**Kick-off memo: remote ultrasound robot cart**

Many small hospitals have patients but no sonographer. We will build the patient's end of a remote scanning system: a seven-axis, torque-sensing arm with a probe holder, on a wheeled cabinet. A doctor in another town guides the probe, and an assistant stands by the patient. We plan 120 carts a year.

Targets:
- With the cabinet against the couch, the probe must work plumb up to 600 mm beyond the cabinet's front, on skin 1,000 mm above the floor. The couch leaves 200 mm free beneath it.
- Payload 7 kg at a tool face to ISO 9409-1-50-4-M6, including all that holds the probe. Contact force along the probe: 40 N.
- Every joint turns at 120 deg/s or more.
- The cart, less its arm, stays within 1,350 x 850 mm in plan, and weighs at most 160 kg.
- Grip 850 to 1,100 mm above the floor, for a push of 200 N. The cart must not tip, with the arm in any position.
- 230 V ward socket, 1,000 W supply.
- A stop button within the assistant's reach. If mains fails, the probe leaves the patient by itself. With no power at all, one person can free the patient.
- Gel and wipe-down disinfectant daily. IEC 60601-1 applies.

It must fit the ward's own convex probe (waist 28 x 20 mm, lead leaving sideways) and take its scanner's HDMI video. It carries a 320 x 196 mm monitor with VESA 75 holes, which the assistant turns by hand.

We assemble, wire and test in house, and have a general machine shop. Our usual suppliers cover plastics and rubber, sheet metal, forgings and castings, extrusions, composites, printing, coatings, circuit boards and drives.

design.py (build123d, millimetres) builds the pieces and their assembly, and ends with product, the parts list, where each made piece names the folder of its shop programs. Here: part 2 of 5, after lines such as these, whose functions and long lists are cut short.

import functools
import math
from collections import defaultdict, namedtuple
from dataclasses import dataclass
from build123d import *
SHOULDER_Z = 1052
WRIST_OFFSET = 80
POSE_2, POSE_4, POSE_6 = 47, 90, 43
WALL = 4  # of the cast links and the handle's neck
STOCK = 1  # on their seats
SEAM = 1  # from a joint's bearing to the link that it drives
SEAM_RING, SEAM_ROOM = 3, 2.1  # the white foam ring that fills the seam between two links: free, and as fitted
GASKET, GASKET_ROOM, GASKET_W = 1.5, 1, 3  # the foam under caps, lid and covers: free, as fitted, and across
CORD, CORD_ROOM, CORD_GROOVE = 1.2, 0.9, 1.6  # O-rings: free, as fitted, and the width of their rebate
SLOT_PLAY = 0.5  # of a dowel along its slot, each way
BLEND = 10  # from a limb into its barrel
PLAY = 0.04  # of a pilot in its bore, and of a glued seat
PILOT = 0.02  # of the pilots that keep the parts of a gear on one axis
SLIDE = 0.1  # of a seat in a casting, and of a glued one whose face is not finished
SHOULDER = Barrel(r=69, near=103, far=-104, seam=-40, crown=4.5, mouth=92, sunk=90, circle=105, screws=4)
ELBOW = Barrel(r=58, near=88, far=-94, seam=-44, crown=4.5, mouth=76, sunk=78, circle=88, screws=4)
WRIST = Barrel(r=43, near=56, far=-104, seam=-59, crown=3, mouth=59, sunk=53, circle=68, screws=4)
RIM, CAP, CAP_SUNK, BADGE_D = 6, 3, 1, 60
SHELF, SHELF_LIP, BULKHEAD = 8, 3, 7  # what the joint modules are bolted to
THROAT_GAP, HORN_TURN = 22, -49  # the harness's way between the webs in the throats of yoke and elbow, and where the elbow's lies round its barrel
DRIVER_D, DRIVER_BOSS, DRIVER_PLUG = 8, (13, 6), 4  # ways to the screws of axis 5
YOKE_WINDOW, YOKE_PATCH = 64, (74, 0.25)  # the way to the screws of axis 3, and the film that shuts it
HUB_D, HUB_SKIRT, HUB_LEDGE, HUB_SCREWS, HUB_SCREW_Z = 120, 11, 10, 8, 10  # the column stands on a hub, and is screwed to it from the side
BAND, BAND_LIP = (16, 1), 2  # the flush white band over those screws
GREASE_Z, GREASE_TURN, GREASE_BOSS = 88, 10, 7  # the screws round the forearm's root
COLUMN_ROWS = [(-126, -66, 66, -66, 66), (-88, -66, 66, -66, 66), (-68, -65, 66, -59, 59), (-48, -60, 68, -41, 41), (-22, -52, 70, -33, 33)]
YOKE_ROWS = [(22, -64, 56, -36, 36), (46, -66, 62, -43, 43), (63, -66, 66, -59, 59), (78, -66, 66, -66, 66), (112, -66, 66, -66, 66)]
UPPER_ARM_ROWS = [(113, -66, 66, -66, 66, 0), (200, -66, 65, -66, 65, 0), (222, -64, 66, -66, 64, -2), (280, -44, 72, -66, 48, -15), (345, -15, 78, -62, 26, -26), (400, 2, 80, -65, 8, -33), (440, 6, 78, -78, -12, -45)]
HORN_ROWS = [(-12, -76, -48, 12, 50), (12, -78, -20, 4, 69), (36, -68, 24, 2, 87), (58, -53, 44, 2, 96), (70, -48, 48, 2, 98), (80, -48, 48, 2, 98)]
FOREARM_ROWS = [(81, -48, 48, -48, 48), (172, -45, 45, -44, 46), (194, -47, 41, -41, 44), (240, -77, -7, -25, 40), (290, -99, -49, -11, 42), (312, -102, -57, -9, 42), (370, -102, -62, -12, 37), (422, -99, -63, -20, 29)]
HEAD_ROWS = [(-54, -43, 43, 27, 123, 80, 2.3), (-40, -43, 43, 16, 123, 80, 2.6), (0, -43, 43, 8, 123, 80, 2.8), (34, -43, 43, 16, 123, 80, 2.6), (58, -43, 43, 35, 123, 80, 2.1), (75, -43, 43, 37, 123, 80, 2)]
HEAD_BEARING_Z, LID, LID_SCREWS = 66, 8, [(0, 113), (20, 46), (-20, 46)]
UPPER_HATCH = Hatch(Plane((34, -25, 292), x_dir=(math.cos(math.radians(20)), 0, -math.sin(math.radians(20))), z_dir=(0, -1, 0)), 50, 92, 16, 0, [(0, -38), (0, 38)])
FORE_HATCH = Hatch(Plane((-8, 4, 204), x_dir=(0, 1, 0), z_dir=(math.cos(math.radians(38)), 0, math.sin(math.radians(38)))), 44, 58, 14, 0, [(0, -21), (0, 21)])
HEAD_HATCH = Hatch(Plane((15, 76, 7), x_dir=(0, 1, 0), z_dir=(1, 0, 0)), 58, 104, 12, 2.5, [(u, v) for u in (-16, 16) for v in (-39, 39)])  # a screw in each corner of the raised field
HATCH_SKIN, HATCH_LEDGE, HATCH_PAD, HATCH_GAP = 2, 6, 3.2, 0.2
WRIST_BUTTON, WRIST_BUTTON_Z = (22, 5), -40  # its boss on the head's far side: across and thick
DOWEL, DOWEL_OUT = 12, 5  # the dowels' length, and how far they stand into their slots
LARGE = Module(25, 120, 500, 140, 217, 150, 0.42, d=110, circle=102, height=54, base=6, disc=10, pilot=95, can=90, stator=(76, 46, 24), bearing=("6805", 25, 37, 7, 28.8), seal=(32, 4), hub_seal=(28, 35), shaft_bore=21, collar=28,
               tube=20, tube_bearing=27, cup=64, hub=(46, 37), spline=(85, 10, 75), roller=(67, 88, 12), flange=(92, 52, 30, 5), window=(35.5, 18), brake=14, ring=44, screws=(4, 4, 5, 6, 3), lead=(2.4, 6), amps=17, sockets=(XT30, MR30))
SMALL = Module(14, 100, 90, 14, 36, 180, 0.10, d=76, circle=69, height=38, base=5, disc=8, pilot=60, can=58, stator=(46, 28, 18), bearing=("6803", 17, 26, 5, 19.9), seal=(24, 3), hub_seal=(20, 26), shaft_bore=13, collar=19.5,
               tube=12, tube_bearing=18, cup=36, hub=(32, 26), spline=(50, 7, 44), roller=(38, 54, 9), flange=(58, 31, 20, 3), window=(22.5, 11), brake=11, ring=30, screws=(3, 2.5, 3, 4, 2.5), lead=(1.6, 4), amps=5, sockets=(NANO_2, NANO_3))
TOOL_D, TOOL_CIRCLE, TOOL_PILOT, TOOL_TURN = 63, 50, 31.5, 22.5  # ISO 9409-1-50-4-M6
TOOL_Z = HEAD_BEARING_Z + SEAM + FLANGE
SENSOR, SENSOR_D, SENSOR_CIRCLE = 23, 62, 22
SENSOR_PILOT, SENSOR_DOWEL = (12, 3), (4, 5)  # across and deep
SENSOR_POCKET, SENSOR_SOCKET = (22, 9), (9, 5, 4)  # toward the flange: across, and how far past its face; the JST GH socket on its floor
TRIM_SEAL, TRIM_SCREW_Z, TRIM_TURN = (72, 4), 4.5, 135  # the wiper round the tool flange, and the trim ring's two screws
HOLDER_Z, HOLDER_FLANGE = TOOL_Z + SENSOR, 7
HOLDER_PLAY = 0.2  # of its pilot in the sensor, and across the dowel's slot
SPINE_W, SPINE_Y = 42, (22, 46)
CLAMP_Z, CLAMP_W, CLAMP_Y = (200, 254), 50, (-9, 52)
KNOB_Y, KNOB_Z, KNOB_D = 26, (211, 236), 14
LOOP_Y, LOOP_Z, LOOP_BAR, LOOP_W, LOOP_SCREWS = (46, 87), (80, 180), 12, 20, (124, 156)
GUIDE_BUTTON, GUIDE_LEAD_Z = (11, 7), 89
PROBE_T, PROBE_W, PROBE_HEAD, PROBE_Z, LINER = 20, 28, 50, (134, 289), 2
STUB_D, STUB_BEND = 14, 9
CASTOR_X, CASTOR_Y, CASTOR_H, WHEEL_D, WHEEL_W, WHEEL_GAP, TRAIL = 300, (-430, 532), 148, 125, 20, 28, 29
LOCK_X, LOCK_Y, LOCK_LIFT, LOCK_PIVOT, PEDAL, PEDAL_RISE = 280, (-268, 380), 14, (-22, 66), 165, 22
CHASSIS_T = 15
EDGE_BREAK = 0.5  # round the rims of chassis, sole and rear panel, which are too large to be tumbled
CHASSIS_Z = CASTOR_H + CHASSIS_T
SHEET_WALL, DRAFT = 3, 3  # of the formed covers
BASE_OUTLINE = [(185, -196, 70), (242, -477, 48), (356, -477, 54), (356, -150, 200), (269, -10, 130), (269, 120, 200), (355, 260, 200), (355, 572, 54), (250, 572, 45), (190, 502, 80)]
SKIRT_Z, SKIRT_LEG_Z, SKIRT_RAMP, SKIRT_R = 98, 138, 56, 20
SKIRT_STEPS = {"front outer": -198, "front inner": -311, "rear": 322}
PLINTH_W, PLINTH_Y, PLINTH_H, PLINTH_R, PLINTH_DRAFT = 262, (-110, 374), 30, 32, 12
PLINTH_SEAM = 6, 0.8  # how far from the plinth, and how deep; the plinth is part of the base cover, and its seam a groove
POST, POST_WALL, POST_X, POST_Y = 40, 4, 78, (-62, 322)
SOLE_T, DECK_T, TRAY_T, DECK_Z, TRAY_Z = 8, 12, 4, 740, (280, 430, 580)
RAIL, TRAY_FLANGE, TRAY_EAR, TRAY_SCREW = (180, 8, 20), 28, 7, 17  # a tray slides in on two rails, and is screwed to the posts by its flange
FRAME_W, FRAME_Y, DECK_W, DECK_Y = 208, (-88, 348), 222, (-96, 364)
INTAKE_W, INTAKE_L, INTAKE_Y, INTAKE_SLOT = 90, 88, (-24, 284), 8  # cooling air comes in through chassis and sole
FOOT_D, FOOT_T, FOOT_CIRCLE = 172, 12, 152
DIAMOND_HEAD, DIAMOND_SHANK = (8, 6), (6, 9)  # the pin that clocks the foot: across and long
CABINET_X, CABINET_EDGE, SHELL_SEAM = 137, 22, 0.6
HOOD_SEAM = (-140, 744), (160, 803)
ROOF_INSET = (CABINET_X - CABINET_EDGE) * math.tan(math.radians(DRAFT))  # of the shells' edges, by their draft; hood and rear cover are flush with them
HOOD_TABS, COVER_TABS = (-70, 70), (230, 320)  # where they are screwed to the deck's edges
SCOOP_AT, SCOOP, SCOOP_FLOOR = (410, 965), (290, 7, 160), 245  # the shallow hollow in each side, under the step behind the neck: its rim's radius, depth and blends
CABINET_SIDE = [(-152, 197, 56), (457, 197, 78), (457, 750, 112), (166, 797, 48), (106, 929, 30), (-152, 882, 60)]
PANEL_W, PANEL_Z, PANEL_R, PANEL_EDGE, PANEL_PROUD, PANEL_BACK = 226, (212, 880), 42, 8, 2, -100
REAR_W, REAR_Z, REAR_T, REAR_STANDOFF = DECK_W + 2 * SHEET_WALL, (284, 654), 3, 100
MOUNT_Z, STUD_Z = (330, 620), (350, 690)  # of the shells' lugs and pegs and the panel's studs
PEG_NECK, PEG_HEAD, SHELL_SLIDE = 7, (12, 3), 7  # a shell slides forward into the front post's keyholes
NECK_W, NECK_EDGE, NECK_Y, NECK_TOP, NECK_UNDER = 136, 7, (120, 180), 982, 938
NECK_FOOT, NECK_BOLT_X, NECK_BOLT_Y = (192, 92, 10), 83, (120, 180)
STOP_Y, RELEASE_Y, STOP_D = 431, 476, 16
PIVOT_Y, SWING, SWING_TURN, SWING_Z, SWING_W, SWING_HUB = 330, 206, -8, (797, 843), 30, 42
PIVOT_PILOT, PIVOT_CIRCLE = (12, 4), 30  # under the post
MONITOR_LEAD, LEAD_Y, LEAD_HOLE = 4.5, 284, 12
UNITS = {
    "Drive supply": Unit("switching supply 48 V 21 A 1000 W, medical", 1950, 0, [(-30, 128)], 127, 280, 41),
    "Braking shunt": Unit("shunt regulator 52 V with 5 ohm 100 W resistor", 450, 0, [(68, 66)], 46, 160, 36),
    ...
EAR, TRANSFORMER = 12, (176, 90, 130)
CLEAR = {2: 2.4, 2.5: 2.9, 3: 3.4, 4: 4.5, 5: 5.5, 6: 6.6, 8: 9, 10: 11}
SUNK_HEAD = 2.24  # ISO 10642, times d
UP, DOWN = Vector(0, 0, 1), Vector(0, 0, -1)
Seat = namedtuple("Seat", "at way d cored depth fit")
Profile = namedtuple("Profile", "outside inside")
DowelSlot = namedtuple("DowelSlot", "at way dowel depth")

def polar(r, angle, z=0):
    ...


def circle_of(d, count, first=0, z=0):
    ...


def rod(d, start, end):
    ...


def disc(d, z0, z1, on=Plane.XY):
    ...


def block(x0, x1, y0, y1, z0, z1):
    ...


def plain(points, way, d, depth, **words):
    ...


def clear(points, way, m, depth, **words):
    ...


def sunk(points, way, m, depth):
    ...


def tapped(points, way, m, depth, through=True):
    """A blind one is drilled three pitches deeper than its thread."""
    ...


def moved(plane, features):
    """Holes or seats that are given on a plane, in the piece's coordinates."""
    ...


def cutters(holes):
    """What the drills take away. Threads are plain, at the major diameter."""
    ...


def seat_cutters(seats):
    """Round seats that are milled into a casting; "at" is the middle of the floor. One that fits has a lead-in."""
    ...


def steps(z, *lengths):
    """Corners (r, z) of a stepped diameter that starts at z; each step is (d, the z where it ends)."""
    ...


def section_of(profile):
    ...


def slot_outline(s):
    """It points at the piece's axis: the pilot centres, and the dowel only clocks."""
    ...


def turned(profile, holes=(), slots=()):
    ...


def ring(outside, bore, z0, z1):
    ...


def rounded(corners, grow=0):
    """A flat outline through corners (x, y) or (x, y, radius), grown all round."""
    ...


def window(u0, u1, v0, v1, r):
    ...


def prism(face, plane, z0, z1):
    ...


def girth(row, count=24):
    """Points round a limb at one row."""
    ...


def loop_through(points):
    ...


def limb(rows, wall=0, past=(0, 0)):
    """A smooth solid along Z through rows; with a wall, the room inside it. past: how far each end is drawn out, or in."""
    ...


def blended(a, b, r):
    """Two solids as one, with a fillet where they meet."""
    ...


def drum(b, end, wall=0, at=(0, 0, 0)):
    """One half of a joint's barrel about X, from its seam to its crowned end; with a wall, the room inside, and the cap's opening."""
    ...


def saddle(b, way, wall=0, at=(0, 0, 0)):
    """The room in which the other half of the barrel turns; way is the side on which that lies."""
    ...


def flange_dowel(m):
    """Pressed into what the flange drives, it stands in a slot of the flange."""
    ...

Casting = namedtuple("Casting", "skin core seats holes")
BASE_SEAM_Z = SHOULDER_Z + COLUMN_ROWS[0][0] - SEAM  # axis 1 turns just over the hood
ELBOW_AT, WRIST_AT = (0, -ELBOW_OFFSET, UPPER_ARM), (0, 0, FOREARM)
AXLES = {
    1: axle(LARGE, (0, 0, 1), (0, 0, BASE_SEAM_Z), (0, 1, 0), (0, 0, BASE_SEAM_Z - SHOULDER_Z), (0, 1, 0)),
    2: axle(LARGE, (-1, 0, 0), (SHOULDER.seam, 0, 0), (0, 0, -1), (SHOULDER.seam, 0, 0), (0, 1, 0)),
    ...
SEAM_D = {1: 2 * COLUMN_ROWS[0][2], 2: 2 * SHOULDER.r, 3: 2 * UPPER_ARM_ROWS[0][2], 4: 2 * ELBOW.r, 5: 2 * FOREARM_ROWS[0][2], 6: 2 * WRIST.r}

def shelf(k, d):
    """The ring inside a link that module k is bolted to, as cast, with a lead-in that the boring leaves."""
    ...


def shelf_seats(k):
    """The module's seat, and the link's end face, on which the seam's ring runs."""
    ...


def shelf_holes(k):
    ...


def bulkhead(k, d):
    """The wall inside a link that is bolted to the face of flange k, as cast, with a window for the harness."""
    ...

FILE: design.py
def bulkhead_seats(k):
    m = AXLES[k].module
    return moved(AXLES[k].output, [Seat(UP * m.top, UP, m.flange[0] + 2, m.flange[2] - 2 * STOCK, STOCK + 0.1, 0), Seat(UP * (m.top + BULKHEAD + 0.5), UP, m.flange[2], m.flange[2] - 2 * STOCK, BULKHEAD + 0.6, BULKHEAD + 0.5)])


def face_holes(m):
    return clear(circle_of(m.flange[1], 6, 0, m.top), UP, m.screws[3], BULKHEAD) + plain([flange_dowel(m)], UP, m.flange[3], BULKHEAD, reamed=True)


def bulkhead_holes(k):
    return moved(AXLES[k].output, face_holes(AXLES[k].module))


def driver_ways(k, skin):
    """For each screw of flange k: its head, and how far out the wall still closes all round a straight driver."""
    m, on, ways = AXLES[k].module, AXLES[k].output, []
    for at in circle_of(m.flange[1], 6, 0, m.top + BULKHEAD + 1):
        head = on.from_local_coords(at)
        rim = [skin.find_intersection_points(Axis(on.from_local_coords(at + side), on.z_dir)) for side in circle_of(DRIVER_D, 8)]
        ways.append((head, head + on.z_dir * min(max((point - head).dot(on.z_dir) for point, _ in hits) for hits in rim)))
    return ways


def opened(core, ways):
    """The core with the driver's ways; each has a boss under the skin, for its plug."""
    way, (d, deep) = (ways[0][1] - ways[0][0]).normalized(), DRIVER_BOSS
    return core - [rod(d, out - way * deep, out + way * 3 * DRIVER_D) for _, out in ways] + [rod(DRIVER_D, head, out + way * 3 * DRIVER_D) for head, out in ways]


def cap_plane(end, at=(0, 0, 0)):
    return Plane(Vector(at) + Vector(end, 0, 0), x_dir=(0, 1, 0), z_dir=(end, 0, 0))


def cap_spots(b, z=0):
    return circle_of(b.circle, b.screws, 45, z)


def cap_holes(b, end, at=(0, 0, 0), turn=0):
    return moved(cap_plane(end, at).rotated((turn, 0, 0)), tapped(cap_spots(b), DOWN, 3, RIM))


def hatch_outline(h, grow=0):
    return rounded(window(-h.width / 2 - grow, h.width / 2 + grow, -h.length / 2 - grow, h.length / 2 + grow, h.r + grow))


def hatch_spots(h, rows):
    """Where a hatch's screws stand on the skin, and the way in."""
    spots = []
    for u, v in h.screws:
        hits = limb(rows).find_intersection_points(Axis(h.plane.from_local_coords((u, v, 0)), h.plane.z_dir))
        point, normal = max(hits, key=lambda hit: hit[0].dot(h.plane.z_dir))
        spots.append((point, -normal if normal.dot(h.plane.z_dir) > 0 else normal))
    return spots


def hatch_pad(h):
    """How deep under the skin the cover bears at its screws. A raised cover takes their heads in its field."""
    return HATCH_PAD - h.proud - (0.5 if h.proud else 0)


def hatched(core, h, rows):
    """The core with a hatch's window and rebate; bosses for its screws stand in the window."""
    spots, pad = hatch_spots(h, rows), hatch_pad(h)
    core += prism(hatch_outline(h, -HATCH_LEDGE), h.plane, 0, 60)
    rebate = prism(hatch_outline(h, 0.4), h.plane, 0, 61) - limb(rows, HATCH_SKIN + HATCH_GAP)
    if h.proud:  # the bosses reach the window's corners, and rise into the cover
        return core - [rod(17, at + way * pad, at + way * (pad + 7)) for at, way in spots] + (rebate - [rod(7, at + way * pad, at + way * HATCH_PAD) for at, way in spots])
    return core + rebate - [rod(10, at + way * pad, at + way * (pad + 7)) for at, way in spots] + [rod(9, at, at + way * pad) for at, way in spots]


def hatch_holes(h, rows):
    return [tapped([at + way * hatch_pad(h)], way, 3, 7)[0] for at, way in hatch_spots(h, rows)]


def hatch_heads(h, rows):
    return [(at - way * h.proud, way) for at, way in hatch_spots(h, rows)]


def machined(casting):
    with BuildPart() as part:
        add(casting.skin)
        add(casting.core, mode=Mode.SUBTRACT)
        if casting.seats:
            add(seat_cutters(casting.seats), mode=Mode.SUBTRACT)
        add(cutters(casting.holes), mode=Mode.SUBTRACT)
    return part.part


def foot_profile(stock=0):
    """With stock: as cast, with the bore and the seat left to the lathe."""
    m, shelf_z, r, top = LARGE, BASE_SEAM_Z - LARGE.height, COLUMN_ROWS[0][2], BASE_SEAM_Z + SEAM - SEAM_ROOM + stock
    return Profile(steps(DECK_Z - stock, (FOOT_D + 2 * stock, DECK_Z + FOOT_T + stock), (2 * (r + stock), top)),
                   steps(DECK_Z - stock, (2 * (r - 6 - stock), shelf_z - SHELF - stock), (m.can + 2 - 2 * stock, shelf_z + stock), (m.d - 2 * stock, shelf_z + SHELF_LIP + stock), (2 * (r - 6 - stock), top)))


def foot_bolts(z):
    return circle_of(FOOT_CIRCLE, 4, 45, z)


def foot_dowels(z):
    return circle_of(FOOT_CIRCLE, 2, 0, z)


def foot_holes():
    (round_at, diamond_at), (d, height) = foot_dowels(DECK_Z), DIAMOND_HEAD
    pins = plain([round_at], UP, 6 + PILOT, FOOT_T, reamed=True) + plain([diamond_at], UP, d + PILOT, height + 0.5, reamed=True, through=False)
    return shelf_holes(1) + clear(foot_bolts(DECK_Z), UP, 8, FOOT_T) + pins


def make_arm_foot():
    """Stands on the deck, houses axis 1, and ends just over the hood, whose ring grips it"""
    return turned(foot_profile(), foot_holes())


HUB_TOP = LARGE.top + BULKHEAD
HUB_DOWEL = DowelSlot(polar((HUB_D - HUB_LEDGE) / 2, 0, HUB_TOP), DOWN, LARGE.flange[3], DOWEL_OUT + 0.5)


def hub_spots(d):
    """Where the screws stand round the column, and the way in."""
    return [(at + UP * (LARGE.height + SEAM + HUB_SCREW_Z), -at.normalized()) for at in circle_of(d, HUB_SCREWS, 180 / HUB_SCREWS)]


def column_hub_profile(m=LARGE):
    low = m.top - HUB_SKIRT
    return Profile(steps(low, (HUB_D - PLAY, HUB_TOP)), steps(low, (m.flange[0] + 2, m.top), (m.flange[2], HUB_TOP)))


def column_hub_holes():
    return face_holes(LARGE) + [tapped([at], way, 5, 9, False)[0] for at, way in hub_spots(HUB_D - PLAY)]


def make_column_hub():
    """Bolted to the flange of axis 1 from above, in the open. The arm lifts off it whole, and then hood and module come off"""
    return turned(column_hub_profile(), column_hub_holes(), [HUB_DOWEL])


def column_screws():
    """Their heads lie just under the band."""
    return [sunk([at], way, 5, (at.dot(-way) - HUB_D / 2))[0] for at, way in hub_spots(SEAM_D[1] - 2 * BAND[1] - 0.6)]


def make_column_band():
    (width, thick), low = BAND, LARGE.height + SEAM + BAND_LIP
    return turned(ring(SEAM_D[1] + PLAY, SEAM_D[1] - 2 * thick + PLAY, low + 0.1, low + width - 0.1))


@functools.cache
def shoulder_casting():
    b, on, low, ledge = SHOULDER, AXLES[1].output, LARGE.height + SEAM, HUB_D - 2 * HUB_LEDGE
    band = low + BAND_LIP, low + BAND_LIP + BAND[0]
    whole = b._replace(seam=b.far)
    skin = blended(drum(whole, b.near), limb(COLUMN_ROWS), BLEND) - saddle(b, -1) - (disc(2 * b.r, *band, on) - disc(SEAM_D[1] - 2 * BAND[1], *band, on))
    core = blended(drum(whole, b.near, WALL), limb(COLUMN_ROWS, WALL, (2, -1)), BLEND + WALL) - saddle(b, -1, WALL) + drum(b, b.near, WALL)
    socket = disc(SEAM_D[1] - WALL, low, HUB_TOP + BULKHEAD, on) - [disc(HUB_D - 2 * STOCK, low, HUB_TOP - STOCK, on), disc(ledge, low, HUB_TOP + BULKHEAD, on)]
    seat = Seat(UP * HUB_TOP, UP, HUB_D, ledge, HUB_TOP - low + 0.1, HUB_TOP - low)
    holes = column_screws() + plain([HUB_DOWEL.at], UP, HUB_DOWEL.dowel, BULKHEAD, reamed=True)
    return Casting(skin, core - [shelf(2, 2 * b.r - WALL), socket], shelf_seats(2) + moved(on, [seat]), shelf_holes(2) + moved(on, holes) + cap_holes(b, b.near))


def make_shoulder():
    """Link 1: the turning column and the near half of the shoulder, which houses axis 2."""
    return machined(shoulder_casting())


YOKE_WAY = rod(20, (-74, 0, 40), (-42, 0, 78))  # for the harness
ELBOW_WAY = rod(16, (-72, 24, 24), (-48, 50, 44))


def throat_webs(k, turn=0):
    """One on each side of the harness, where the limb leaves its barrel. They carry its bending from the next bulkhead to bulkhead k, past the saddle's corners"""
    (m, _, on), (next_m, _, next_on) = AXLES[k], AXLES[k + 1]
    x0, x1 = on.origin.X - m.top - BULKHEAD + 1, on.origin.X - m.height + WALL
    top = next_on.origin.Z - next_m.top - 1
    room = block(x0, x1, -m.d, m.d, -m.d, top) - disc(m.d + 2, 0, m.top + BULKHEAD, on)
    return [room & block(x0 - 1, x1 + 1, *sorted((s * THROAT_GAP / 2, s * SEAM_D[k] / 2)), m.d / 3, m.d).rotate(Axis.X, turn) for s in (1, -1)]


@functools.cache
def yoke_casting():
    b = SHOULDER
    skin = drum(b, b.far) + (limb(YOKE_ROWS) - saddle(b, 1))
    core = drum(b, b.far, WALL) + (limb(YOKE_ROWS, WALL, (-1, 2)) - saddle(b, 1, WALL))
    core = core - [bulkhead(2, 2 * b.r - WALL) - YOKE_WAY, bulkhead(3, 2 * b.r - WALL)] - throat_webs(2) + disc(YOKE_WINDOW, 50, 82)  # through the saddle the driver reaches axis 3's screws
    return Casting(skin, core, bulkhead_seats(2) + bulkhead_seats(3), bulkhead_holes(2) + bulkhead_holes(3) + cap_holes(b, b.far, turn=-POSE_2))


def make_yoke():
    """Link 2: the far half of the shoulder, with the root of the upper arm."""
    return machined(yoke_casting())


def make_yoke_patch():
    """Drawn as it is stuck into the saddle."""
    d, thick = YOKE_PATCH
    with BuildPart() as part:
        add(saddle(SHOULDER, 1))
        add(saddle(SHOULDER, 1, -thick), mode=Mode.SUBTRACT)
        add(disc(d, 0, YOKE_ROWS[-1][0]), mode=Mode.INTERSECT)
    return part.part


@functools.cache
def upper_arm_casting():
    b = ELBOW
    skin = blended(drum(b, b.near, at=ELBOW_AT), limb(UPPER_ARM_ROWS), BLEND)
    core = drum(b, b.near, WALL, ELBOW_AT) + limb(UPPER_ARM_ROWS, WALL, (2, -1))
    core = hatched(core - [shelf(3, 2 * UPPER_ARM_ROWS[0][2] - WALL), shelf(4, 2 * b.r - WALL)], UPPER_HATCH, UPPER_ARM_ROWS)
    return Casting(skin, core, shelf_seats(3) + shelf_seats(4), shelf_holes(3) + shelf_holes(4) + cap_holes(b, b.near, ELBOW_AT, -POSE_2) + hatch_holes(UPPER_HATCH, UPPER_ARM_ROWS))


def make_upper_arm():
    """Link 3: houses axis 3 at its root and axis 4 in the near half of the elbow."""
    return machined(upper_arm_casting())


@functools.cache
def elbow_ways():
    return driver_ways(5, limb(HORN_ROWS) - saddle(ELBOW, 1))


@functools.cache
def elbow_casting():
    b = ELBOW
    skin = drum(b, b.far) + (limb(HORN_ROWS) - saddle(b, 1))
    core = drum(b, b.far, WALL) + (limb(HORN_ROWS, WALL, (-1, 2)) - saddle(b, 1, WALL))
    core = opened(core - [bulkhead(4, 2 * b.r - WALL) - ELBOW_WAY, bulkhead(5, 2 * HORN_ROWS[-1][2] - WALL)] - throat_webs(4, HORN_TURN), elbow_ways())
    return Casting(skin, core, bulkhead_seats(4) + bulkhead_seats(5), bulkhead_holes(4) + bulkhead_holes(5) + cap_holes(b, b.far, turn=-POSE_2 - POSE_4))


def make_elbow():
    """Link 4: the far half of the elbow, with the horn that carries the forearm."""
    return machined(elbow_casting())


def grease_holes():
    """Ways to the roller bearing's grease holes, each shut by a screw."""
    return [tapped([at + UP * GREASE_Z], -at.normalized(), 3, GREASE_BOSS)[0]._replace(sink=SUNK_HEAD * 3) for at in circle_of(2 * FOREARM_ROWS[0][2] - 1, 4, GREASE_TURN)]


@functools.cache
def forearm_casting():
    b = WRIST
    skin = blended(drum(b, b.far, at=WRIST_AT), limb(FOREARM_ROWS), BLEND)
    core = drum(b, b.far, WALL, WRIST_AT) + limb(FOREARM_ROWS, WALL, (2, -1))
    bosses = [rod(9, hole.at + hole.way, hole.at + hole.way * GREASE_BOSS) for hole in grease_holes()]
    core = hatched(core - [shelf(5, 2 * FOREARM_ROWS[0][2] - WALL - 3), bulkhead(6, 2 * b.r - WALL), *bosses], FORE_HATCH, FOREARM_ROWS)
    return Casting(skin, core, shelf_seats(5) + bulkhead_seats(6), shelf_holes(5) + bulkhead_holes(6) + cap_holes(b, b.far, WRIST_AT) + hatch_holes(FORE_HATCH, FOREARM_ROWS) + grease_holes())


def make_forearm():
    """Link 5: houses axis 5, and swings out round the wrist to its far side."""
    return machined(forearm_casting())


HEAD_TOP, HEAD_BOTTOM = HEAD_ROWS[0][0], HEAD_ROWS[-1][0]
TRIM_BORE, TRIM_Z = 2 * (WRIST.r - WALL) + 1, HEAD_BEARING_Z + 1.5
WRIST_BUTTON_AT = Vector(-WRIST.r - 0.5, WRIST_OFFSET, WRIST_BUTTON_Z)


def lid_spots(z):
    return [Vector(x, y, z) for x, y in LID_SCREWS]


def trim_spots(d, y=0):
    """Where the trim ring's screws stand, and the way in."""
    return [(at + Vector(0, y, HEAD_BOTTOM - TRIM_SCREW_Z), -at.normalized()) for at in circle_of(d, 2, TRIM_TURN)]


def trim_screws():
    return [sunk([at], way, 3, WALL)[0] for at, way in trim_spots(2 * WRIST.r - 0.4, WRIST_OFFSET)]


@functools.cache
def wrist_casting():
    b, (boss, thick), inward = WRIST, WRIST_BUTTON, Vector(1, 0, 0)
    button = rod(boss, WRIST_BUTTON_AT, WRIST_BUTTON_AT + inward * thick)
    skin = blended(drum(b, b.near), limb(HEAD_ROWS), BLEND / 2) + button
    core = drum(b, b.near, WALL) + limb(HEAD_ROWS, WALL, (2, 2))
    bosses = [rod(14, at - UP * 3, at + UP * RIM) for at in lid_spots(HEAD_TOP)]
    core = hatched(core - [shelf(6, 2 * b.r - WALL), button, *bosses], HEAD_HATCH, HEAD_ROWS) - shelf(7, 2 * b.r - WALL - 1.5)
    core += disc(SMALL.d + 1, SHELF_LIP + 1, SMALL.height, AXLES[7].housing)
    bores = (TRIM_BORE, HEAD_BOTTOM - TRIM_Z + 0.5, 0), (TRIM_BORE - SLIDE + 2 * CORD_ROOM, CORD_GROOVE, CORD_GROOVE)  # for the trim ring, and for its O-ring
    trim = [Seat(Vector(0, WRIST_OFFSET, HEAD_BOTTOM - deep), DOWN, d, TRIM_BORE - 1, deep + 0.1, fit) for d, deep, fit in bores]
    holes = tapped(lid_spots(HEAD_TOP), UP, 3, RIM) + hatch_holes(HEAD_HATCH, HEAD_ROWS) + trim_screws() + tapped([WRIST_BUTTON_AT], inward, STOP_D, thick + 1.5)
    return Casting(skin, core, shelf_seats(6) + shelf_seats(7) + trim, shelf_holes(6) + shelf_holes(7) + cap_holes(b, b.near) + holes)


def make_wrist():
    """Link 6: the wrist's barrel houses axis 6, the upright head in front of it axis 7."""
    return machined(wrist_casting())


def make_wrist_button():
    """Sealed, with flying leads; its face lies sunk in a collar. Its stroke is not drawn"""
    return turned(Profile(steps(-12, (14, -8), (STOP_D, 0), (20, 4)), []), plain([UP * 4], DOWN, 14, 2.5, through=False))


# ======== Caps and covers of the arm, laser-sintered ========

def make_cap(b):
    with BuildPart() as part:
        with BuildSketch():
            Circle(b.r - b.crown)
        extrude(amount=CAP)
        fillet(part.edges().sort_by(Axis.Z)[-1], 1.2)
        with BuildSketch():
            Circle(b.r)
            Circle(b.r - b.crown - GASKET_W, mode=Mode.SUBTRACT)
        extrude(amount=GASKET_ROOM, mode=Mode.SUBTRACT)
        with BuildSketch():
            Circle(b.mouth / 2 - 0.3)
            Circle(b.mouth / 2 - 2.3, mode=Mode.SUBTRACT)
        extrude(amount=-3)
        chamfer(part.edges().group_by(Axis.Z)[0].sort_by(SortBy.RADIUS)[-1], 0.8)
        with BuildSketch(Plane.XY.offset(CAP)):
            Circle(b.sunk / 2)
        extrude(amount=-CAP_SUNK, taper=30, mode=Mode.SUBTRACT)
        add(cutters(sunk(cap_spots(b, CAP), DOWN, 3, CAP)), mode=Mode.SUBTRACT)
    return part.part


def cap_gasket(b):
    """Outside, bore and thickness. It is flush with the cap's rim, and the screws draw the cap down onto the link beside it."""
    return 2 * (b.r - b.crown), 2 * (b.r - b.crown - GASKET_W), GASKET


def seam_ring(k):
    """Outside, bore and thickness. Closed-cell foam faced with PTFE film: it is stuck to the driven link, and runs on the housing's milled end."""
    return SEAM_D[k], SEAM_D[k] - 2 * WALL, SEAM_RING


def make_badge():
    """The dark disc in the shoulder's cap."""
    with BuildPart() as part:
        with BuildSketch():
            Circle(BADGE_D / 2)
        extrude(amount=CAP_SUNK)
    return part.part


HATCH_RIM = HATCH_SKIN + HATCH_GAP - GASKET_ROOM


def hatch_border(h, outer, inner):
    return prism(hatch_outline(h, outer), h.plane, -1, 61) - prism(hatch_outline(h, inner), h.plane, -2, 62)


def make_hatch_gasket(h, rows):
    """Drawn as it is stuck under the cover's rim."""
    with BuildPart() as part:
        add(limb(rows, HATCH_RIM))
        add(hatch_border(h, -0.3, -0.3 - GASKET_W), mode=Mode.INTERSECT)
        add(limb(rows, HATCH_RIM + GASKET), mode=Mode.SUBTRACT)
    return part.part


def hatch_cover(h, rows):
    spots = hatch_spots(h, rows)
    with BuildPart() as part:
        add(limb(rows, -h.proud) if h.proud else limb(rows))
        add(prism(hatch_outline(h), h.plane, 0, 60), mode=Mode.INTERSECT)
        if h.proud:  # a lower border round the raised field
            add(hatch_border(h, 1, -8) - limb(rows, -0.4), mode=Mode.SUBTRACT)
        add(limb(rows, HATCH_SKIN), mode=Mode.SUBTRACT)
        add(hatch_border(h, 1, -0.6 - GASKET_W) & limb(rows, HATCH_RIM), mode=Mode.SUBTRACT)
        if h.proud:
            add([rod(7.8, at + way * hatch_pad(h), at + way * HATCH_PAD) for at, way in spots], mode=Mode.SUBTRACT)
        else:
            add([rod(7.6, at + way * 1.2, at + way * HATCH_PAD) for at, way in spots])
        add(cutters([sunk([at], way, 3, HATCH_PAD)[0] for at, way in hatch_heads(h, rows)]), mode=Mode.SUBTRACT)
    return part.part


def make_upper_arm_cover():
    return hatch_cover(UPPER_HATCH, UPPER_ARM_ROWS)


def make_forearm_cover():
    return hatch_cover(FORE_HATCH, FOREARM_ROWS)


def make_wrist_cover():
    return hatch_cover(HEAD_HATCH, HEAD_ROWS)


def lid_outline(z, inset):
    _, x0, x1, y0, y1, mid, full = HEAD_ROWS[0]
    return Face(loop_through(girth((HEAD_TOP - z, x0 + inset, x1 - inset, y0 + inset, y1 - inset, mid, full))))


def make_lid_gasket():
    """Drawn as it is stuck into the rebate round the lid."""
    with BuildPart() as part:
        extrude(lid_outline(GASKET_ROOM, 0.5), GASKET, dir=UP)
        extrude(lid_outline(GASKET_ROOM, 0.5 + GASKET_W), GASKET, dir=UP, mode=Mode.SUBTRACT)
    return part.part


def make_wrist_lid():
    with BuildPart() as part:
        loft([lid_outline(*section) for section in ((GASKET_ROOM, 0.4), (3.5, 0.9), (6.5, 2.6), (LID, 5.5))])
        extrude(lid_outline(GASKET_ROOM, 0.6 + GASKET_W), GASKET_ROOM, dir=UP)
        with BuildSketch(Plane.XY.offset(HEAD_TOP)):
            with Locations((0, WRIST_OFFSET - 4)):
                Circle(27)
        extrude(amount=-3, mode=Mode.SUBTRACT)
        add(cutters(sunk(lid_spots(HEAD_TOP - LID), UP, 3, LID)), mode=Mode.SUBTRACT)
    return part.part

def trim_ring_profile():
    """The tool flange stands proud of it."""
    end, (seal, width) = TOOL_Z - SEAM, TRIM_SEAL
    return Profile(steps(TRIM_Z, (TRIM_BORE - SLIDE, HEAD_BOTTOM), (2 * WRIST.r - 3, end)), steps(TRIM_Z, (TOOL_D + 3, end - width), (seal, end)))


def trim_ring_holes():
    return [tapped([at], way, 3, (TRIM_BORE - TOOL_D - 3) / 2)[0] for at, way in trim_spots(TRIM_BORE - SLIDE)]


def make_trim_ring():
    """Closes the head round the tool flange, with a wiper inside and an O-ring outside. After two screws it comes out, and bares those of axis 7."""
    return turned(trim_ring_profile(), trim_ring_holes())


# ======== Tool ========

def sensor_threads():
    return tapped(circle_of(SENSOR_CIRCLE, 4, 45, HOLDER_Z), DOWN, 4, 8, False)


def holder_dowel():
    return polar(TOOL_CIRCLE / 2, -90, HOLDER_Z)


def make_force_sensor():
    """Its socket stands in a pocket that faces the centre tube. A recess and a dowel locate the holder. On its side is a capped service socket."""
    (pocket, deep), (long, wide, high) = SENSOR_POCKET, SENSOR_SOCKET
    holes = clear(circle_of(TOOL_CIRCLE, 4, 45, HOLDER_Z), DOWN, 6, SENSOR, counter=(10.5, SENSOR - 11))
    holes += plain([UP * HOLDER_Z], DOWN, *SENSOR_PILOT, through=False) + plain([holder_dowel()], DOWN, *SENSOR_DOWEL, through=False)
    outside = steps(TOOL_Z - 3, (TOOL_PILOT - PLAY, TOOL_Z), (SENSOR_D, TOOL_Z + 4), (SENSOR_D - 3, TOOL_Z + 5), (SENSOR_D, HOLDER_Z - 5), (SENSOR_D - 3, HOLDER_Z - 4), (SENSOR_D, HOLDER_Z))
    with BuildPart() as part:
        revolve(section_of(Profile(outside, [])), Axis.Z)
        extrude(slot_outline(DowelSlot(polar(TOOL_CIRCLE / 2, 90, TOOL_Z), UP, 6, 7)), 7, dir=UP, mode=Mode.SUBTRACT)
        add(disc(pocket, TOOL_Z - 3, TOOL_Z + deep), mode=Mode.SUBTRACT)
        with BuildSketch(Plane.XY.offset(TOOL_Z + deep)):
            Rectangle(long, wide)
            Rectangle(long - 2, wide - 2, mode=Mode.SUBTRACT)
        extrude(amount=-high)
        with BuildSketch(Plane.YZ.offset(SENSOR_D / 2 - 2)):
            with Locations((0, TOOL_Z + SENSOR / 2)):
                RegularPolygon(4.5, 6, major_radius=False)
        extrude(amount=4.5)
        add(rod(7, (SENSOR_D / 2, 0, TOOL_Z + SENSOR / 2), (SENSOR_D / 2 + 6, 0, TOOL_Z + SENSOR / 2)))
        add(cutters(holes + sensor_threads()), mode=Mode.SUBTRACT)
    return part.part


JAW_X = PROBE_T / 2 + LINER


def knob_spots(x):
    return [Vector(x, KNOB_Y, z) for z in KNOB_Z]


def loop_spots(y):
    return [Vector(0, y, z) for z in LOOP_SCREWS]


def clamp_side():
    (y0, y1), (z0, z1) = CLAMP_Y, CLAMP_Z
    return rounded([(y0, z0, 3), (y1, z0, 5), (y1, z1, 24), (y0, z1, 3)])


def make_probe_holder():
    """Flange, spine and fixed jaw in one. The jaw takes the probe by its waist, and two fingers reach round it."""
    under = HOLDER_Z + HOLDER_FLANGE
    with BuildPart() as part:
        extrude(Plane.YZ.offset(-CLAMP_W / 2) * clamp_side(), CLAMP_W / 2 + JAW_X - 0.6, dir=(1, 0, 0))
        fillet(part.faces().sort_by(Axis.X)[0].edges(), 2.5)
        add(block(-JAW_X, CLAMP_W, CLAMP_Y[0] - 1, PROBE_W / 2 + 0.2, CLAMP_Z[0] - 1, CLAMP_Z[1] + 1), mode=Mode.SUBTRACT)
        back = -PROBE_W / 2 - 0.2
        finger = rounded([(-JAW_X, CLAMP_Y[0] + 1), (-JAW_X - 6, CLAMP_Y[0] + 1), (-JAW_X - 6, back - 3, 4), (JAW_X - 4, back - 3, 1), (JAW_X - 4, back, 1), (-JAW_X, back)])
        add([prism(finger, Plane.XY, z - 4, z + 4) for z in KNOB_Z])
        with BuildSketch(Plane.XZ.offset(-CLAMP_Y[1])):  # sunk field on the front
            with Locations((-6, CLAMP_Z[0] + 22)):
                RectangleRounded(26, 26, 5)
        extrude(amount=0.8, mode=Mode.SUBTRACT)
        add(prism(rounded(window(-SPINE_W / 2, SPINE_W / 2, *SPINE_Y, 6)), Plane.XY, HOLDER_Z, CLAMP_Z[0] - 0.5))
        add(block(-SPINE_W / 2 + 2, JAW_X - 1, SPINE_Y[0] + 1, SPINE_Y[1] - 1, CLAMP_Z[0] - 1, CLAMP_Z[0] + 1))
        with BuildSketch(Plane.XY.offset(HOLDER_Z)):
            Circle(SENSOR_D / 2 - 1)
            with Locations((0, SPINE_Y[1] / 2 - 3)):
                Rectangle(SPINE_W, SPINE_Y[1] - 6)
        extrude(amount=HOLDER_FLANGE)
        revolve(section_of(ring(SENSOR_PILOT[0] - HOLDER_PLAY, 0, HOLDER_Z - SENSOR_PILOT[1] + 0.5, HOLDER_Z + 1)), Axis.Z)
        gusset = rounded([(-12, under - 1), (SPINE_Y[0] + 6, under - 1), (SPINE_Y[0] + 6, under + 40), (SPINE_Y[0], under + 40), (SPINE_Y[0], under + 2, 28), (-12, under + 1)])
        add([prism(gusset, Plane.YZ, x, x + 5) for x in (-SPINE_W / 2, SPINE_W / 2 - 5)])
        with BuildSketch(Plane(holder_dowel())):  # the pilot centres, and the dowel only clocks
            SlotCenterToCenter(2 * SLOT_PLAY, SENSOR_DOWEL[0] + HOLDER_PLAY, rotation=90)
        extrude(amount=HOLDER_FLANGE, mode=Mode.SUBTRACT)
        holes = clear(circle_of(SENSOR_CIRCLE, 4, 45, HOLDER_Z), UP, 4, HOLDER_FLANGE) + clear(loop_spots(SPINE_Y[0]), (0, 1, 0), 4, SPINE_Y[1] - SPINE_Y[0])
        add(cutters(holes + plain(knob_spots(JAW_X - 0.6), (-1, 0, 0), 5, 9, through=False)), mode=Mode.SUBTRACT)
    return part.part


def make_probe_jaw():
    """A toe clamp: its heel bears on the holder, the two knobs draw its toe onto the probe."""
    with BuildPart() as part:
        extrude(Plane.YZ.offset(JAW_X) * clamp_side(), CLAMP_W / 2 - JAW_X, dir=(1, 0, 0))
        fillet(part.faces().sort_by(Axis.X)[-1].edges(), 2.5)
        add(block(JAW_X - 0.6, JAW_X, CLAMP_Y[1] - 10, CLAMP_Y[1] - 4, CLAMP_Z[0] + 4, CLAMP_Z[1] - 16))
        add(cutters(clear(knob_spots(JAW_X), (1, 0, 0), 4, CLAMP_W / 2 - JAW_X)), mode=Mode.SUBTRACT)
    return part.part


def liner_outline():
    return rounded(window(CLAMP_Y[0] + 1, PROBE_W / 2 - 3, -24, 24, 3))


def make_jaw_liner():
    """The probe presses 0.5 into it."""
    with BuildPart() as part:
        extrude(liner_outline(), LINER + 0.5, dir=UP)
    return part.part


def guide_button_plane():
    """On the loop's upper, outer corner."""
    r, way = LOOP_BAR + 7, Vector(0, 1, -1).normalized()
    return Plane(Vector(0, LOOP_Y[1] - r, LOOP_Z[0] + r) + way * (r - 1), x_dir=(1, 0, 0), z_dir=way)


def make_guide_button():
    d, depth = GUIDE_BUTTON
    return turned(Profile(steps(-depth, (d - 0.2, 1), (d - 3, 1.8)), []))


def make_guide_loop():
    """The assistant holds its button down, and leads the arm to the patient by it."""
    with BuildPart() as part:
        with BuildSketch(Plane.YZ):
            with Locations((sum(LOOP_Y) / 2, sum(LOOP_Z) / 2)):
                RectangleRounded(LOOP_Y[1] - LOOP_Y[0], LOOP_Z[1] - LOOP_Z[0], LOOP_BAR + 7)
                RectangleRounded(LOOP_Y[1] - LOOP_Y[0] - 2 * LOOP_BAR, LOOP_Z[1] - LOOP_Z[0] - 2 * LOOP_BAR, 7, mode=Mode.SUBTRACT)
        extrude(amount=LOOP_W / 2, both=True)
        fillet(part.faces().filter_by(Axis.X).edges(), 5)
        add(cutters(plain(loop_spots(LOOP_Y[0]), (0, 1, 0), 5, 8, through=False)), mode=Mode.SUBTRACT)
        add([disc(GUIDE_BUTTON[0], -GUIDE_BUTTON[1], 2, guide_button_plane()), rod(3, (0, LOOP_Y[0], GUIDE_LEAD_Z), (0, LOOP_Y[1] - LOOP_BAR + 2, GUIDE_LEAD_Z))], mode=Mode.SUBTRACT)
    return part.part


def make_probe():
    """A convex-array probe with its angled bend relief. It belongs to the ward's scanner, like its lead, which goes there by the clips on the far caps."""
    top, tip = PROBE_Z
    with BuildPart() as part:
        half = [(PROBE_W / 2, CLAMP_Z[0] - 8, 4), (PROBE_W / 2, CLAMP_Z[1] + 0.2, 1), (PROBE_HEAD / 2 + 2, tip - 22, 8), (PROBE_HEAD / 2 - 3, tip - 5, 7)]
        extrude(Plane.YZ * rounded(half + [(0, tip + 1, 60)] + [(-y, z, r) for y, z, r in reversed(half)]), PROBE_T / 2, both=True)
        fillet(part.faces().filter_by(Axis.X).edges(), 3)
        add(prism(rounded(window(-8, 8, -PROBE_W / 2 - 2.5, PROBE_W / 2 + 2.5, 3)), Plane.XY, CLAMP_Z[0] - 4, CLAMP_Z[0] - 0.2))
        with BuildLine(Plane.YZ):
            FilletPolyline((0, CLAMP_Z[0] - 6), (0, top + STUB_D / 2), (-STUB_D, top + STUB_D / 2), radius=STUB_BEND)
        with BuildSketch(Plane.XY.offset(CLAMP_Z[0] - 6)):
            Circle(STUB_D / 2)
        sweep()
    return part.part


def make_thumb_screw():
    with BuildPart() as part:
        revolve(section_of(Profile(steps(-20, (4, 0), (9, 3), (KNOB_D, 10)), [])), Axis.Z)
        with Locations((0, 0, 7)), PolarLocations(KNOB_D / 2 + 0.3, 12):
            Cylinder(0.9, 8, mode=Mode.SUBTRACT)
    return part.part


# ======== Base ========

def base_outline(grow):
    return rounded(BASE_OUTLINE + [(-x, y, r) for x, y, r in reversed(BASE_OUTLINE)], grow)


def both_sides(x, ys, z):
    return [Vector(s * x, y, z) for y in ys for s in (1, -1)]


def lock_spots(z):
    return both_sides(LOCK_X, [y + s for y in LOCK_Y for s in (-28, 28)], z)


def frame_spots(z):
    return both_sides(POST_X, (POST_Y[0] + 50, sum(POST_Y) / 2 + 100, POST_Y[1] - 50), z)


def plinth_spots(z):
    return both_sides(FRAME_W / 2 + 9, (POST_Y[0] + 20, POST_Y[1] - 20), z)


def transformer_spot(z):
    return [Vector(0, TRANSFORMER[2], z)]


def chassis_outline():
    return base_outline(-14)


def chassis_holes():
    return (tapped(both_sides(CASTOR_X, CASTOR_Y, CHASSIS_Z), DOWN, 12, CHASSIS_T) + tapped(lock_spots(CHASSIS_Z), DOWN, 8, CHASSIS_T)
            + tapped(plinth_spots(CHASSIS_Z), DOWN, 4, CHASSIS_T) + tapped(frame_spots(CHASSIS_Z), DOWN, 8, CHASSIS_T) + clear(transformer_spot(CHASSIS_Z), DOWN, 8, CHASSIS_T))


def plate(outline, z0, z1, holes=(), openings=(), broken=0):
    with BuildPart() as part:
        extrude(Plane.XY.offset(z0) * outline, z1 - z0, dir=UP)
        for opening in openings:
            extrude(Plane.XY.offset(z0) * opening, z1 - z0, dir=UP, mode=Mode.SUBTRACT)
        if broken:
            chamfer(part.faces().filter_by(Axis.Z).edges(), broken)
        if holes:
            add(cutters(holes), mode=Mode.SUBTRACT)
    return part.part


def round_face(d, x=0, y=0):
    return Face(Wire.make_circle(d / 2, Plane((x, y, 0))))


def chassis_openings():
    return [rounded(window(-INTAKE_W / 2, INTAKE_W / 2, y - INTAKE_L / 2, y + INTAKE_L / 2, 8)) for y in INTAKE_Y]


def make_chassis():
    """Its weight is the cart's ballast"""
    return plate(chassis_outline(), CASTOR_H, CHASSIS_Z, chassis_holes(), chassis_openings(), EDGE_BREAK)


def drafted(face, plane, z0, z1, angle):
    """A face that lies at z0, drawn up to z1 with draft."""
    return Solid.extrude_taper(plane.offset(z0) * face, plane.z_dir * (z1 - z0), angle)


def plinth_outline(grow):
    return rounded(window(-PLINTH_W / 2, PLINTH_W / 2, *PLINTH_Y, PLINTH_R), grow)


def base_form(wall, below=0):
    """The base cover's inside (wall 0), or its outside."""
    top, low = CHASSIS_Z + wall, SKIRT_Z - below
    with BuildPart() as part:
        add(drafted(base_outline(wall - SHEET_WALL + below * math.tan(math.radians(DRAFT))), Plane.XY, low, top, DRAFT))
        fillet(part.faces().sort_by(Axis.Z)[-1].edges(), 5 + wall)
        grow = (wall - SHEET_WALL) / math.cos(math.radians(PLINTH_DRAFT)) + (SHEET_WALL - wall) * math.tan(math.radians(PLINTH_DRAFT))
        add(drafted(plinth_outline(grow), Plane.XY, top, top + PLINTH_H, PLINTH_DRAFT))
        fillet(part.faces().sort_by(Axis.Z)[-1].edges(), 3 + wall)
        fillet(part.faces().filter_by(Axis.Z).sort_by(Axis.Z)[1].inner_wires()[0].edges(), 9 - wall)
    return part.part


def skirt_step(y, way, length=400):
    """Seen from the side: where the skirt rises to the legs, from y on, and all beyond."""
    end = y + way * length
    return [(y - way * 30, SKIRT_Z - 30), (y - way * 30, SKIRT_Z - 2), (y, SKIRT_Z - 2, SKIRT_R), (y + way * (SKIRT_RAMP - SKIRT_R), SKIRT_LEG_Z, SKIRT_R), (end, SKIRT_LEG_Z), (end, SKIRT_Z - 30)]


def skirt_cuts():
    """Each: y where the step begins, its way, and from x to x."""
    return [(SKIRT_STEPS["front outer"], -1, CASTOR_X, 380), (SKIRT_STEPS["front outer"], -1, -380, -CASTOR_X), (SKIRT_STEPS["front inner"], -1, -CASTOR_X, CASTOR_X), (SKIRT_STEPS["rear"], 1, -380, 380)]


def frame_opening():
    return window(-FRAME_W / 2 - 2, FRAME_W / 2 + 2, FRAME_Y[0] - 2, FRAME_Y[1] + 2, 10)


def base_cover_holes():
    return sunk(plinth_spots(CHASSIS_Z + PLINTH_H + SHEET_WALL), DOWN, 4, SHEET_WALL)


def make_base_cover():
    with BuildPart() as part:
        add(base_form(SHEET_WALL))
        add(base_form(0, 5), mode=Mode.SUBTRACT)
        for y, way, x0, x1 in skirt_cuts():
            add(prism(rounded(skirt_step(y, way)), Plane.YZ, x0, x1), mode=Mode.SUBTRACT)
        add(prism(rounded(frame_opening()), Plane.XY, CHASSIS_Z + 10, CHASSIS_Z + 50), mode=Mode.SUBTRACT)
        add(cutters(base_cover_holes()), mode=Mode.SUBTRACT)
        away, depth = PLINTH_SEAM
        with BuildSketch(Plane.XZ.offset(-sum(PLINTH_Y) / 2)):
            with Locations((PLINTH_W / 2 + away, CHASSIS_Z + SHEET_WALL)):
                Polygon((0, -depth), (depth + 0.3, 0.3), (-depth - 0.3, 0.3), align=None)
        sweep(path=(Pos(0, 0, CHASSIS_Z + SHEET_WALL) * plinth_outline(away)).outer_wire(), is_frenet=True, mode=Mode.SUBTRACT)
    return part.part


def make_castor_stem():
    return turned(Profile(steps(112, (22, 117), (14, CASTOR_H - 9), (64, CASTOR_H), (12, CASTOR_H + 15)), []))


def make_castor_fork():
    r = WHEEL_D / 2
    with BuildPart() as part:
        side = rounded([(-33, CASTOR_H - 14), (-33, 16, 44), (TRAIL + 52, 16, 44), (TRAIL + 52, 112, 30), (33, CASTOR_H - 14)])
        extrude(Plane.YZ * side, WHEEL_GAP / 2 - 0.5, both=True)
        revolve(section_of(ring(66, 0, WHEEL_D + 2, CASTOR_H - 9.1)), Axis.Z)
        add(rod(12, (-WHEEL_GAP / 2 - 13, TRAIL, r), (WHEEL_GAP / 2 + 13, TRAIL, r)))
        add([rod(18, (s * (WHEEL_GAP / 2 + 10), TRAIL, r), (s * (WHEEL_GAP / 2 + 13), TRAIL, r)) for s in (1, -1)])
        add([disc(22.2, 111.9, 117.1), disc(14.1, 117, CASTOR_H)], mode=Mode.SUBTRACT)
    return part.part


def make_castor_pedal():
    """The castor's own brake, drawn released and fast to the fork"""
    with BuildPart() as part:
        extrude(Plane.YZ * rounded([(33, CASTOR_H - 14), (TRAIL + 20, WHEEL_D + 3), (TRAIL + 84, WHEEL_D + 3, 2), (TRAIL + 84, WHEEL_D + 9, 2), (TRAIL + 40, WHEEL_D + 9), (33, CASTOR_H - 10)]), 16, both=True)
    return part.part


def make_castor_wheel():
    r = WHEEL_D / 2 - 11
    with BuildPart() as part:
        with BuildSketch(Plane.XZ):
            with BuildLine():
                Polyline((0, WHEEL_W + 2), (0, 13.1), (9.1, 13.1), (9.1, 9.9), (6.05, 9.9), (6.05, 0), (r, 0), (r, WHEEL_W - 1))
                TangentArc((0, WHEEL_W + 2), (r, WHEEL_W - 1), tangent=(1, 0))
            make_face()
        revolve(axis=Axis.Z)
    return part.part


def make_castor_tyre():
    with BuildPart() as part:
        with BuildSketch():
            Circle(WHEEL_D / 2)
            Circle(WHEEL_D / 2 - 11, mode=Mode.SUBTRACT)
        extrude(amount=WHEEL_W)
        fillet(part.edges().filter_by(GeomType.CIRCLE).group_by(SortBy.RADIUS)[-1], 7)
    return part.part


LOCK_PIN_Z = LOCK_PIVOT[1] - LOCK_PIVOT[0] * math.tan(math.radians(PEDAL_RISE))
PEDAL_TRAVEL = PEDAL_RISE + math.degrees(math.atan((LOCK_PIN_Z - LOCK_LIFT - LOCK_PIVOT[1]) / LOCK_PIVOT[0]))


def make_lock_body():
    x, z = LOCK_PIVOT
    with BuildPart() as part:
        add(prism(rounded(window(-22, 22, -38, 38, 8)), Plane.XY, CASTOR_H - 4, CASTOR_H))
        add([disc(30, z - 16, CASTOR_H - 4), block(x - 8, -8, -6, 6, z - 8, z + 8), rod(8, (x, -20, z), (x, 20, z))])
        add(disc(20.2, 0, CASTOR_H - 8), mode=Mode.SUBTRACT)
        with BuildSketch(Plane.XZ):
            with Locations((0, LOCK_PIN_Z - LOCK_LIFT / 2)):
                SlotOverall(LOCK_LIFT + 8, 8.2, rotation=90)
        extrude(amount=16, both=True, mode=Mode.SUBTRACT)
        add(cutters(clear([(0, -28, CASTOR_H), (0, 28, CASTOR_H)], DOWN, 8, 4)), mode=Mode.SUBTRACT)
    return part.part


def make_lock_foot():
    """The spring in it, which presses it on the floor, and the pedal's catch are not drawn"""
    with BuildPart() as part:
        revolve(section_of(Profile(steps(LOCK_LIFT, (64, LOCK_LIFT + 8), (30, LOCK_LIFT + 11), (20, 124)), [])), Axis.Z)
        add(rod(8, (0, -20, LOCK_PIN_Z), (0, 20, LOCK_PIN_Z)))
    return part.part


def make_lock_pedal():
    tread = PEDAL - 52
    with BuildPart() as part:
        side = rounded([(-12, -11, 10), (50, -11), (tread + 8, -6), (tread + 8, 6), (50, 11), (-12, 11, 10)])
        add([prism(side, Plane.XZ, y, y + 4) for y in (-19.5, 15.5)])
        add([rod(5, (tread - 26, -21, 0), (tread - 26, 21, 0))])  # the rivet that ties the two cheeks
        add(prism(rounded(window(tread, PEDAL, -21, 21, 6)), Plane.XY, 1, 6.5))
        with Locations((tread + 28, 0, 7)), GridLocations(8, 0, 5, 1):
            Box(3, 36, 2)
        with BuildSketch(Plane.XZ):
            Circle(4.05)
            with Locations((1 - LOCK_PIVOT[0], 0)):
                SlotOverall(13, 8.1)
        extrude(amount=20, both=True, mode=Mode.SUBTRACT)
    return part.part


# ======== Frame, welded ========

SOLE_Z = CHASSIS_Z + SOLE_T
POST_LENGTH = DECK_Z - DECK_T - SOLE_Z
EARTH_AT = Vector(0, FRAME_Y[1] - 10, SOLE_Z)


def sole_outline():
    return rounded(window(-FRAME_W / 2, FRAME_W / 2, *FRAME_Y, 10))


def sole_holes():
    return clear(frame_spots(SOLE_Z), DOWN, 8, SOLE_T) + tapped(transformer_spot(SOLE_Z), DOWN, 8, SOLE_T) + tapped([EARTH_AT], DOWN, 4, SOLE_T) + plain(both_sides(POST_X, POST_Y, SOLE_Z), DOWN, 10, SOLE_T)


def sole_openings():
    """Too narrow for a finger."""
    starts = [y - INTAKE_L / 2 + 2 * INTAKE_SLOT * k for y in INTAKE_Y for k in range(6)]
    return [rounded(window(-INTAKE_W / 2, INTAKE_W / 2, y, y + INTAKE_SLOT, 3)) for y in starts]


def make_frame_sole():
    return plate(sole_outline(), CHASSIS_Z, SOLE_Z, sole_holes(), sole_openings(), EDGE_BREAK)


def tray_threads():
    return tapped([(POST / 2, 0, z - TRAY_SCREW - SOLE_Z) for z in TRAY_Z], (-1, 0, 0), 5, POST_WALL)


def front_post_holes():
    return tray_threads() + clear([(0, POST / 2, z - SOLE_Z) for z in STUD_Z], (0, -1, 0), 5, POST)


def rear_post_holes():
    return tray_threads() + tapped([(0, POST / 2, z - SOLE_Z) for z in MOUNT_Z], (0, -1, 0), 5, POST_WALL)


def box_tube(w, h, wall, r, z0, z1, holes):
    with BuildPart() as part:
        with BuildSketch(Plane.XY.offset(z0)):
            RectangleRounded(w, h, r)
            RectangleRounded(w - 2 * wall, h - 2 * wall, r - wall, mode=Mode.SUBTRACT)
        extrude(amount=z1 - z0)
        add(cutters(holes), mode=Mode.SUBTRACT)
    return part.part


def keyholes():
    """Each is a slot and a hole. The slot runs both ways, so that one post serves both sides."""
    r = PEG_NECK / 2 + 0.25
    slot, hole = rounded(window(-SHELL_SLIDE - r, SHELL_SLIDE + r, -r, r, r)), round_face(PEG_HEAD[0] + 1)
    return [Plane.YZ.offset(POST / 2) * Pos(0, z - SOLE_Z) * face for z in MOUNT_Z for face in (hole, slot)]


def make_front_post():
    with BuildPart() as part:
        add(box_tube(POST, POST, POST_WALL, 2 * POST_WALL, 0, POST_LENGTH, front_post_holes()))
        for face in keyholes():
            extrude(face, POST_WALL, dir=(-1, 0, 0), mode=Mode.SUBTRACT)
    return part.part


def make_rear_post():
    return box_tube(POST, POST, POST_WALL, 2 * POST_WALL, 0, POST_LENGTH, rear_post_holes())


def make_tray_rail():
    length, w, h = RAIL
    with BuildPart() as part:
        with BuildSketch():
            Rectangle(w, h)
        extrude(amount=length)
    return part.part


def unit_spots(name, z):
    unit = UNITS[name]
    return [Vector(x, y + s * (unit.length + EAR) / 2, z) for x, y in unit.spots for s in (-1, 1)]


TRAY_X, TRAY_Y, TRAY_EARS = POST_X + POST / 2, (POST_Y[0] + POST / 2 + 1, POST_Y[1] - POST / 2 - 1), (POST_Y[0] - 12, POST_Y[1] + 12)


def tray_holes(k):
    return tapped([at for name, unit in UNITS.items() if unit.tray == k for at in unit_spots(name, TRAY_T)], DOWN, 4, TRAY_T)


def tray_openings(k):
    """Air reaches the larger units from below."""
    return [rounded(window(x - u.width / 2, x + u.width / 2, y - u.length / 2, y + u.length / 2, 25), -15) for u in UNITS.values() if u.tray == k and u.width > 80 for x, y in u.spots]


def tray_screws(x, z):
    return [Vector(x, y, z - TRAY_SCREW) for y in POST_Y]


def make_tray(k):
    """A drawer, filled on the bench. Its flange is bare round the screws, which earth it."""
    with BuildPart() as part:
        side = rounded([(-TRAY_X, 0), (TRAY_X, 0, TRAY_T), (TRAY_X, -TRAY_FLANGE), (TRAY_X + TRAY_T, -TRAY_FLANGE), (TRAY_X + TRAY_T, TRAY_T, 2 * TRAY_T), (-TRAY_X, TRAY_T)])
        extrude(Plane.XZ.offset(-TRAY_Y[0]) * side, TRAY_Y[1] - TRAY_Y[0], dir=(0, 1, 0))
        extrude(Plane.YZ.offset(TRAY_X) * rounded(window(*TRAY_EARS, -TRAY_FLANGE, -TRAY_EAR, 3)), TRAY_T, dir=(1, 0, 0))
        for opening in tray_openings(k):
            extrude(opening, TRAY_T, dir=UP, mode=Mode.SUBTRACT)
        add(cutters(tray_holes(k) + clear(tray_screws(TRAY_X, 0), (1, 0, 0), 5, TRAY_T)), mode=Mode.SUBTRACT)
    return part.part


def pivot_spots(z, y=PIVOT_Y):
    return [at + Vector(0, y, 0) for at in circle_of(PIVOT_CIRCLE, 4, 45, z)]


def tab_spots(s, ys, out=0):
    return [Vector(s * (DECK_W / 2 + out), y, DECK_Z - DECK_T / 2) for y in ys]


def deck_outline():
    return rounded(window(-DECK_W / 2, DECK_W / 2, *DECK_Y, 10))


def deck_openings():
    """The arm's foot and the handle's neck cover the large ones, and a grommet fills the last: the deck is the electrics' roof."""
    return [round_face(108), rounded(window(-50, 50, NECK_Y[0] + 10, NECK_Y[1] - 10, 12)), round_face(LEAD_HOLE, 0, LEAD_Y)]


def deck_holes():
    """All are drilled after welding."""
    holes = tapped(foot_bolts(DECK_Z) + both_sides(NECK_BOLT_X, NECK_BOLT_Y, DECK_Z), DOWN, 8, DECK_T) + clear(pivot_spots(DECK_Z), DOWN, 6, DECK_T)
    holes += plain(foot_dowels(DECK_Z), DOWN, 6, DECK_T, reamed=True) + plain([(0, PIVOT_Y, DECK_Z)], DOWN, PIVOT_PILOT[0], DECK_T, reamed=True)
    return holes + [hole for s in (1, -1) for hole in tapped(tab_spots(s, HOOD_TABS + COVER_TABS), (-s, 0, 0), 4, 9, False)]


def make_deck():
    """Carries the arm, the handle, the monitor, the hood and the rear cover."""
    return plate(deck_outline(), DECK_Z - DECK_T, DECK_Z, deck_holes(), deck_openings())


def make_unit(name):
    """A bought box with two mounting ears, and ribs or vents on top."""
    *_, w, length, h = UNITS[name]
    with BuildPart() as part:
        with BuildSketch():
            RectangleRounded(w, length, 2)
        extrude(amount=h)
        with BuildSketch():
            RectangleRounded(min(w - 4, 40), length + 2 * EAR, 3)
            with Locations((0, (length + EAR) / 2), (0, -(length + EAR) / 2)):
                Circle(CLEAR[4] / 2, mode=Mode.SUBTRACT)
        extrude(amount=2)
        with BuildSketch(Plane.XY.offset(h)):
            with GridLocations(12, 0, max(int(w / 12) - 1, 1), 1):
                Rectangle(6, length * 0.7)
        extrude(amount=-3, mode=Mode.SUBTRACT)
    return part.part


def make_transformer():
    d, h, _ = TRANSFORMER
    with BuildPart() as part:
        Cylinder(d / 2, h, align=(Align.CENTER, Align.CENTER, Align.MIN))
        fillet(part.edges().filter_by(GeomType.CIRCLE), 16)
        add([disc(60, h - 10, h), disc(CLEAR[8], 0, h)], mode=Mode.SUBTRACT)
    return part.part


# ======== Cabinet ========

def cabinet_form(wall, below=0):
    """The right shell's inside (wall 0), or its outside."""
    under = SHEET_WALL - wall
    grow = below * math.tan(math.radians(DRAFT)) - under / math.cos(math.radians(DRAFT))
    rim, deep, blend = SCOOP
    section = [(0, CABINET_X - deep), (SCOOP_FLOOR, CABINET_X - deep, blend), (rim, CABINET_X, blend), (SHOULDER_Z, CABINET_X), (SHOULDER_Z, 2 * CABINET_X), (0, 2 * CABINET_X)]
    on = Plane((0, *SCOOP_AT), x_dir=UP, z_dir=(0, 1, 0))
    with BuildPart() as part:
        add(drafted(rounded(CABINET_SIDE, grow), Plane.YZ, -below, CABINET_X + 1, DRAFT))
        revolve(on * (rounded(section, under) & rounded(window(0, SHOULDER_Z, 0, 2 * CABINET_X, 0))), Axis(on.origin, (1, 0, 0)), mode=Mode.SUBTRACT)
        side = [f for f in part.faces() if f.normal_at().X > 0.9]
        fillet([e for f in side for e in f.edges() if sum(e in g.edges() for g in side) == 1], CABINET_EDGE - under)
    return part.part


FRONT = Plane((0, 0, 0), x_dir=(1, 0, 0), z_dir=(0, -1, 0))  # u is x, v is z
Notch = namedtuple("Notch", "plane outline low high")


def shell_notches():
    """What is trimmed from a shell's rim: for the front panel, the rear panel, the rear cover and the frame."""
    gap = 0.8
    return {"front": Notch(FRONT, rounded(window(-PANEL_W / 2, PANEL_W / 2, *PANEL_Z, PANEL_R), gap), 90, 160),
            "rear": Notch(FRONT, rounded(window(-REAR_W / 2, REAR_W / 2, REAR_Z[0], HOOD_SEAM[1][1] + 20, 10), gap), -460, -385),
            "rear cover": Notch(Plane.XY, rounded(window(-REAR_W / 2, REAR_W / 2, NECK_Y[0], 410, 10), gap), DECK_Z - 5, HOOD_SEAM[1][1] + 5),
            "frame": Notch(Plane.XY, rounded(frame_opening()), 190, 212)}


def side_plane(start, end, inset=0):
    """Through a line of the side view: its x is the cart's, its y runs from start to end."""
    normal = Vector(1, 0, 0).cross(Vector(0, *end[:2]) - Vector(0, *start[:2])).normalized()
    return Plane(Vector(0, *start[:2]) - normal * inset, x_dir=(1, 0, 0), z_dir=normal)


def over(plane, y):
    """The plane's point that lies at the cart's y."""
    return plane.origin + plane.y_dir * (y - plane.origin.Y) / plane.y_dir.Y


SEAM_PLANE = side_plane(*HOOD_SEAM)
HOOD_UNDER, COVER_UNDER = (side_plane(CABINET_SIDE[k], CABINET_SIDE[k - 1], ROOF_INSET + SHEET_WALL) for k in (5, 3))
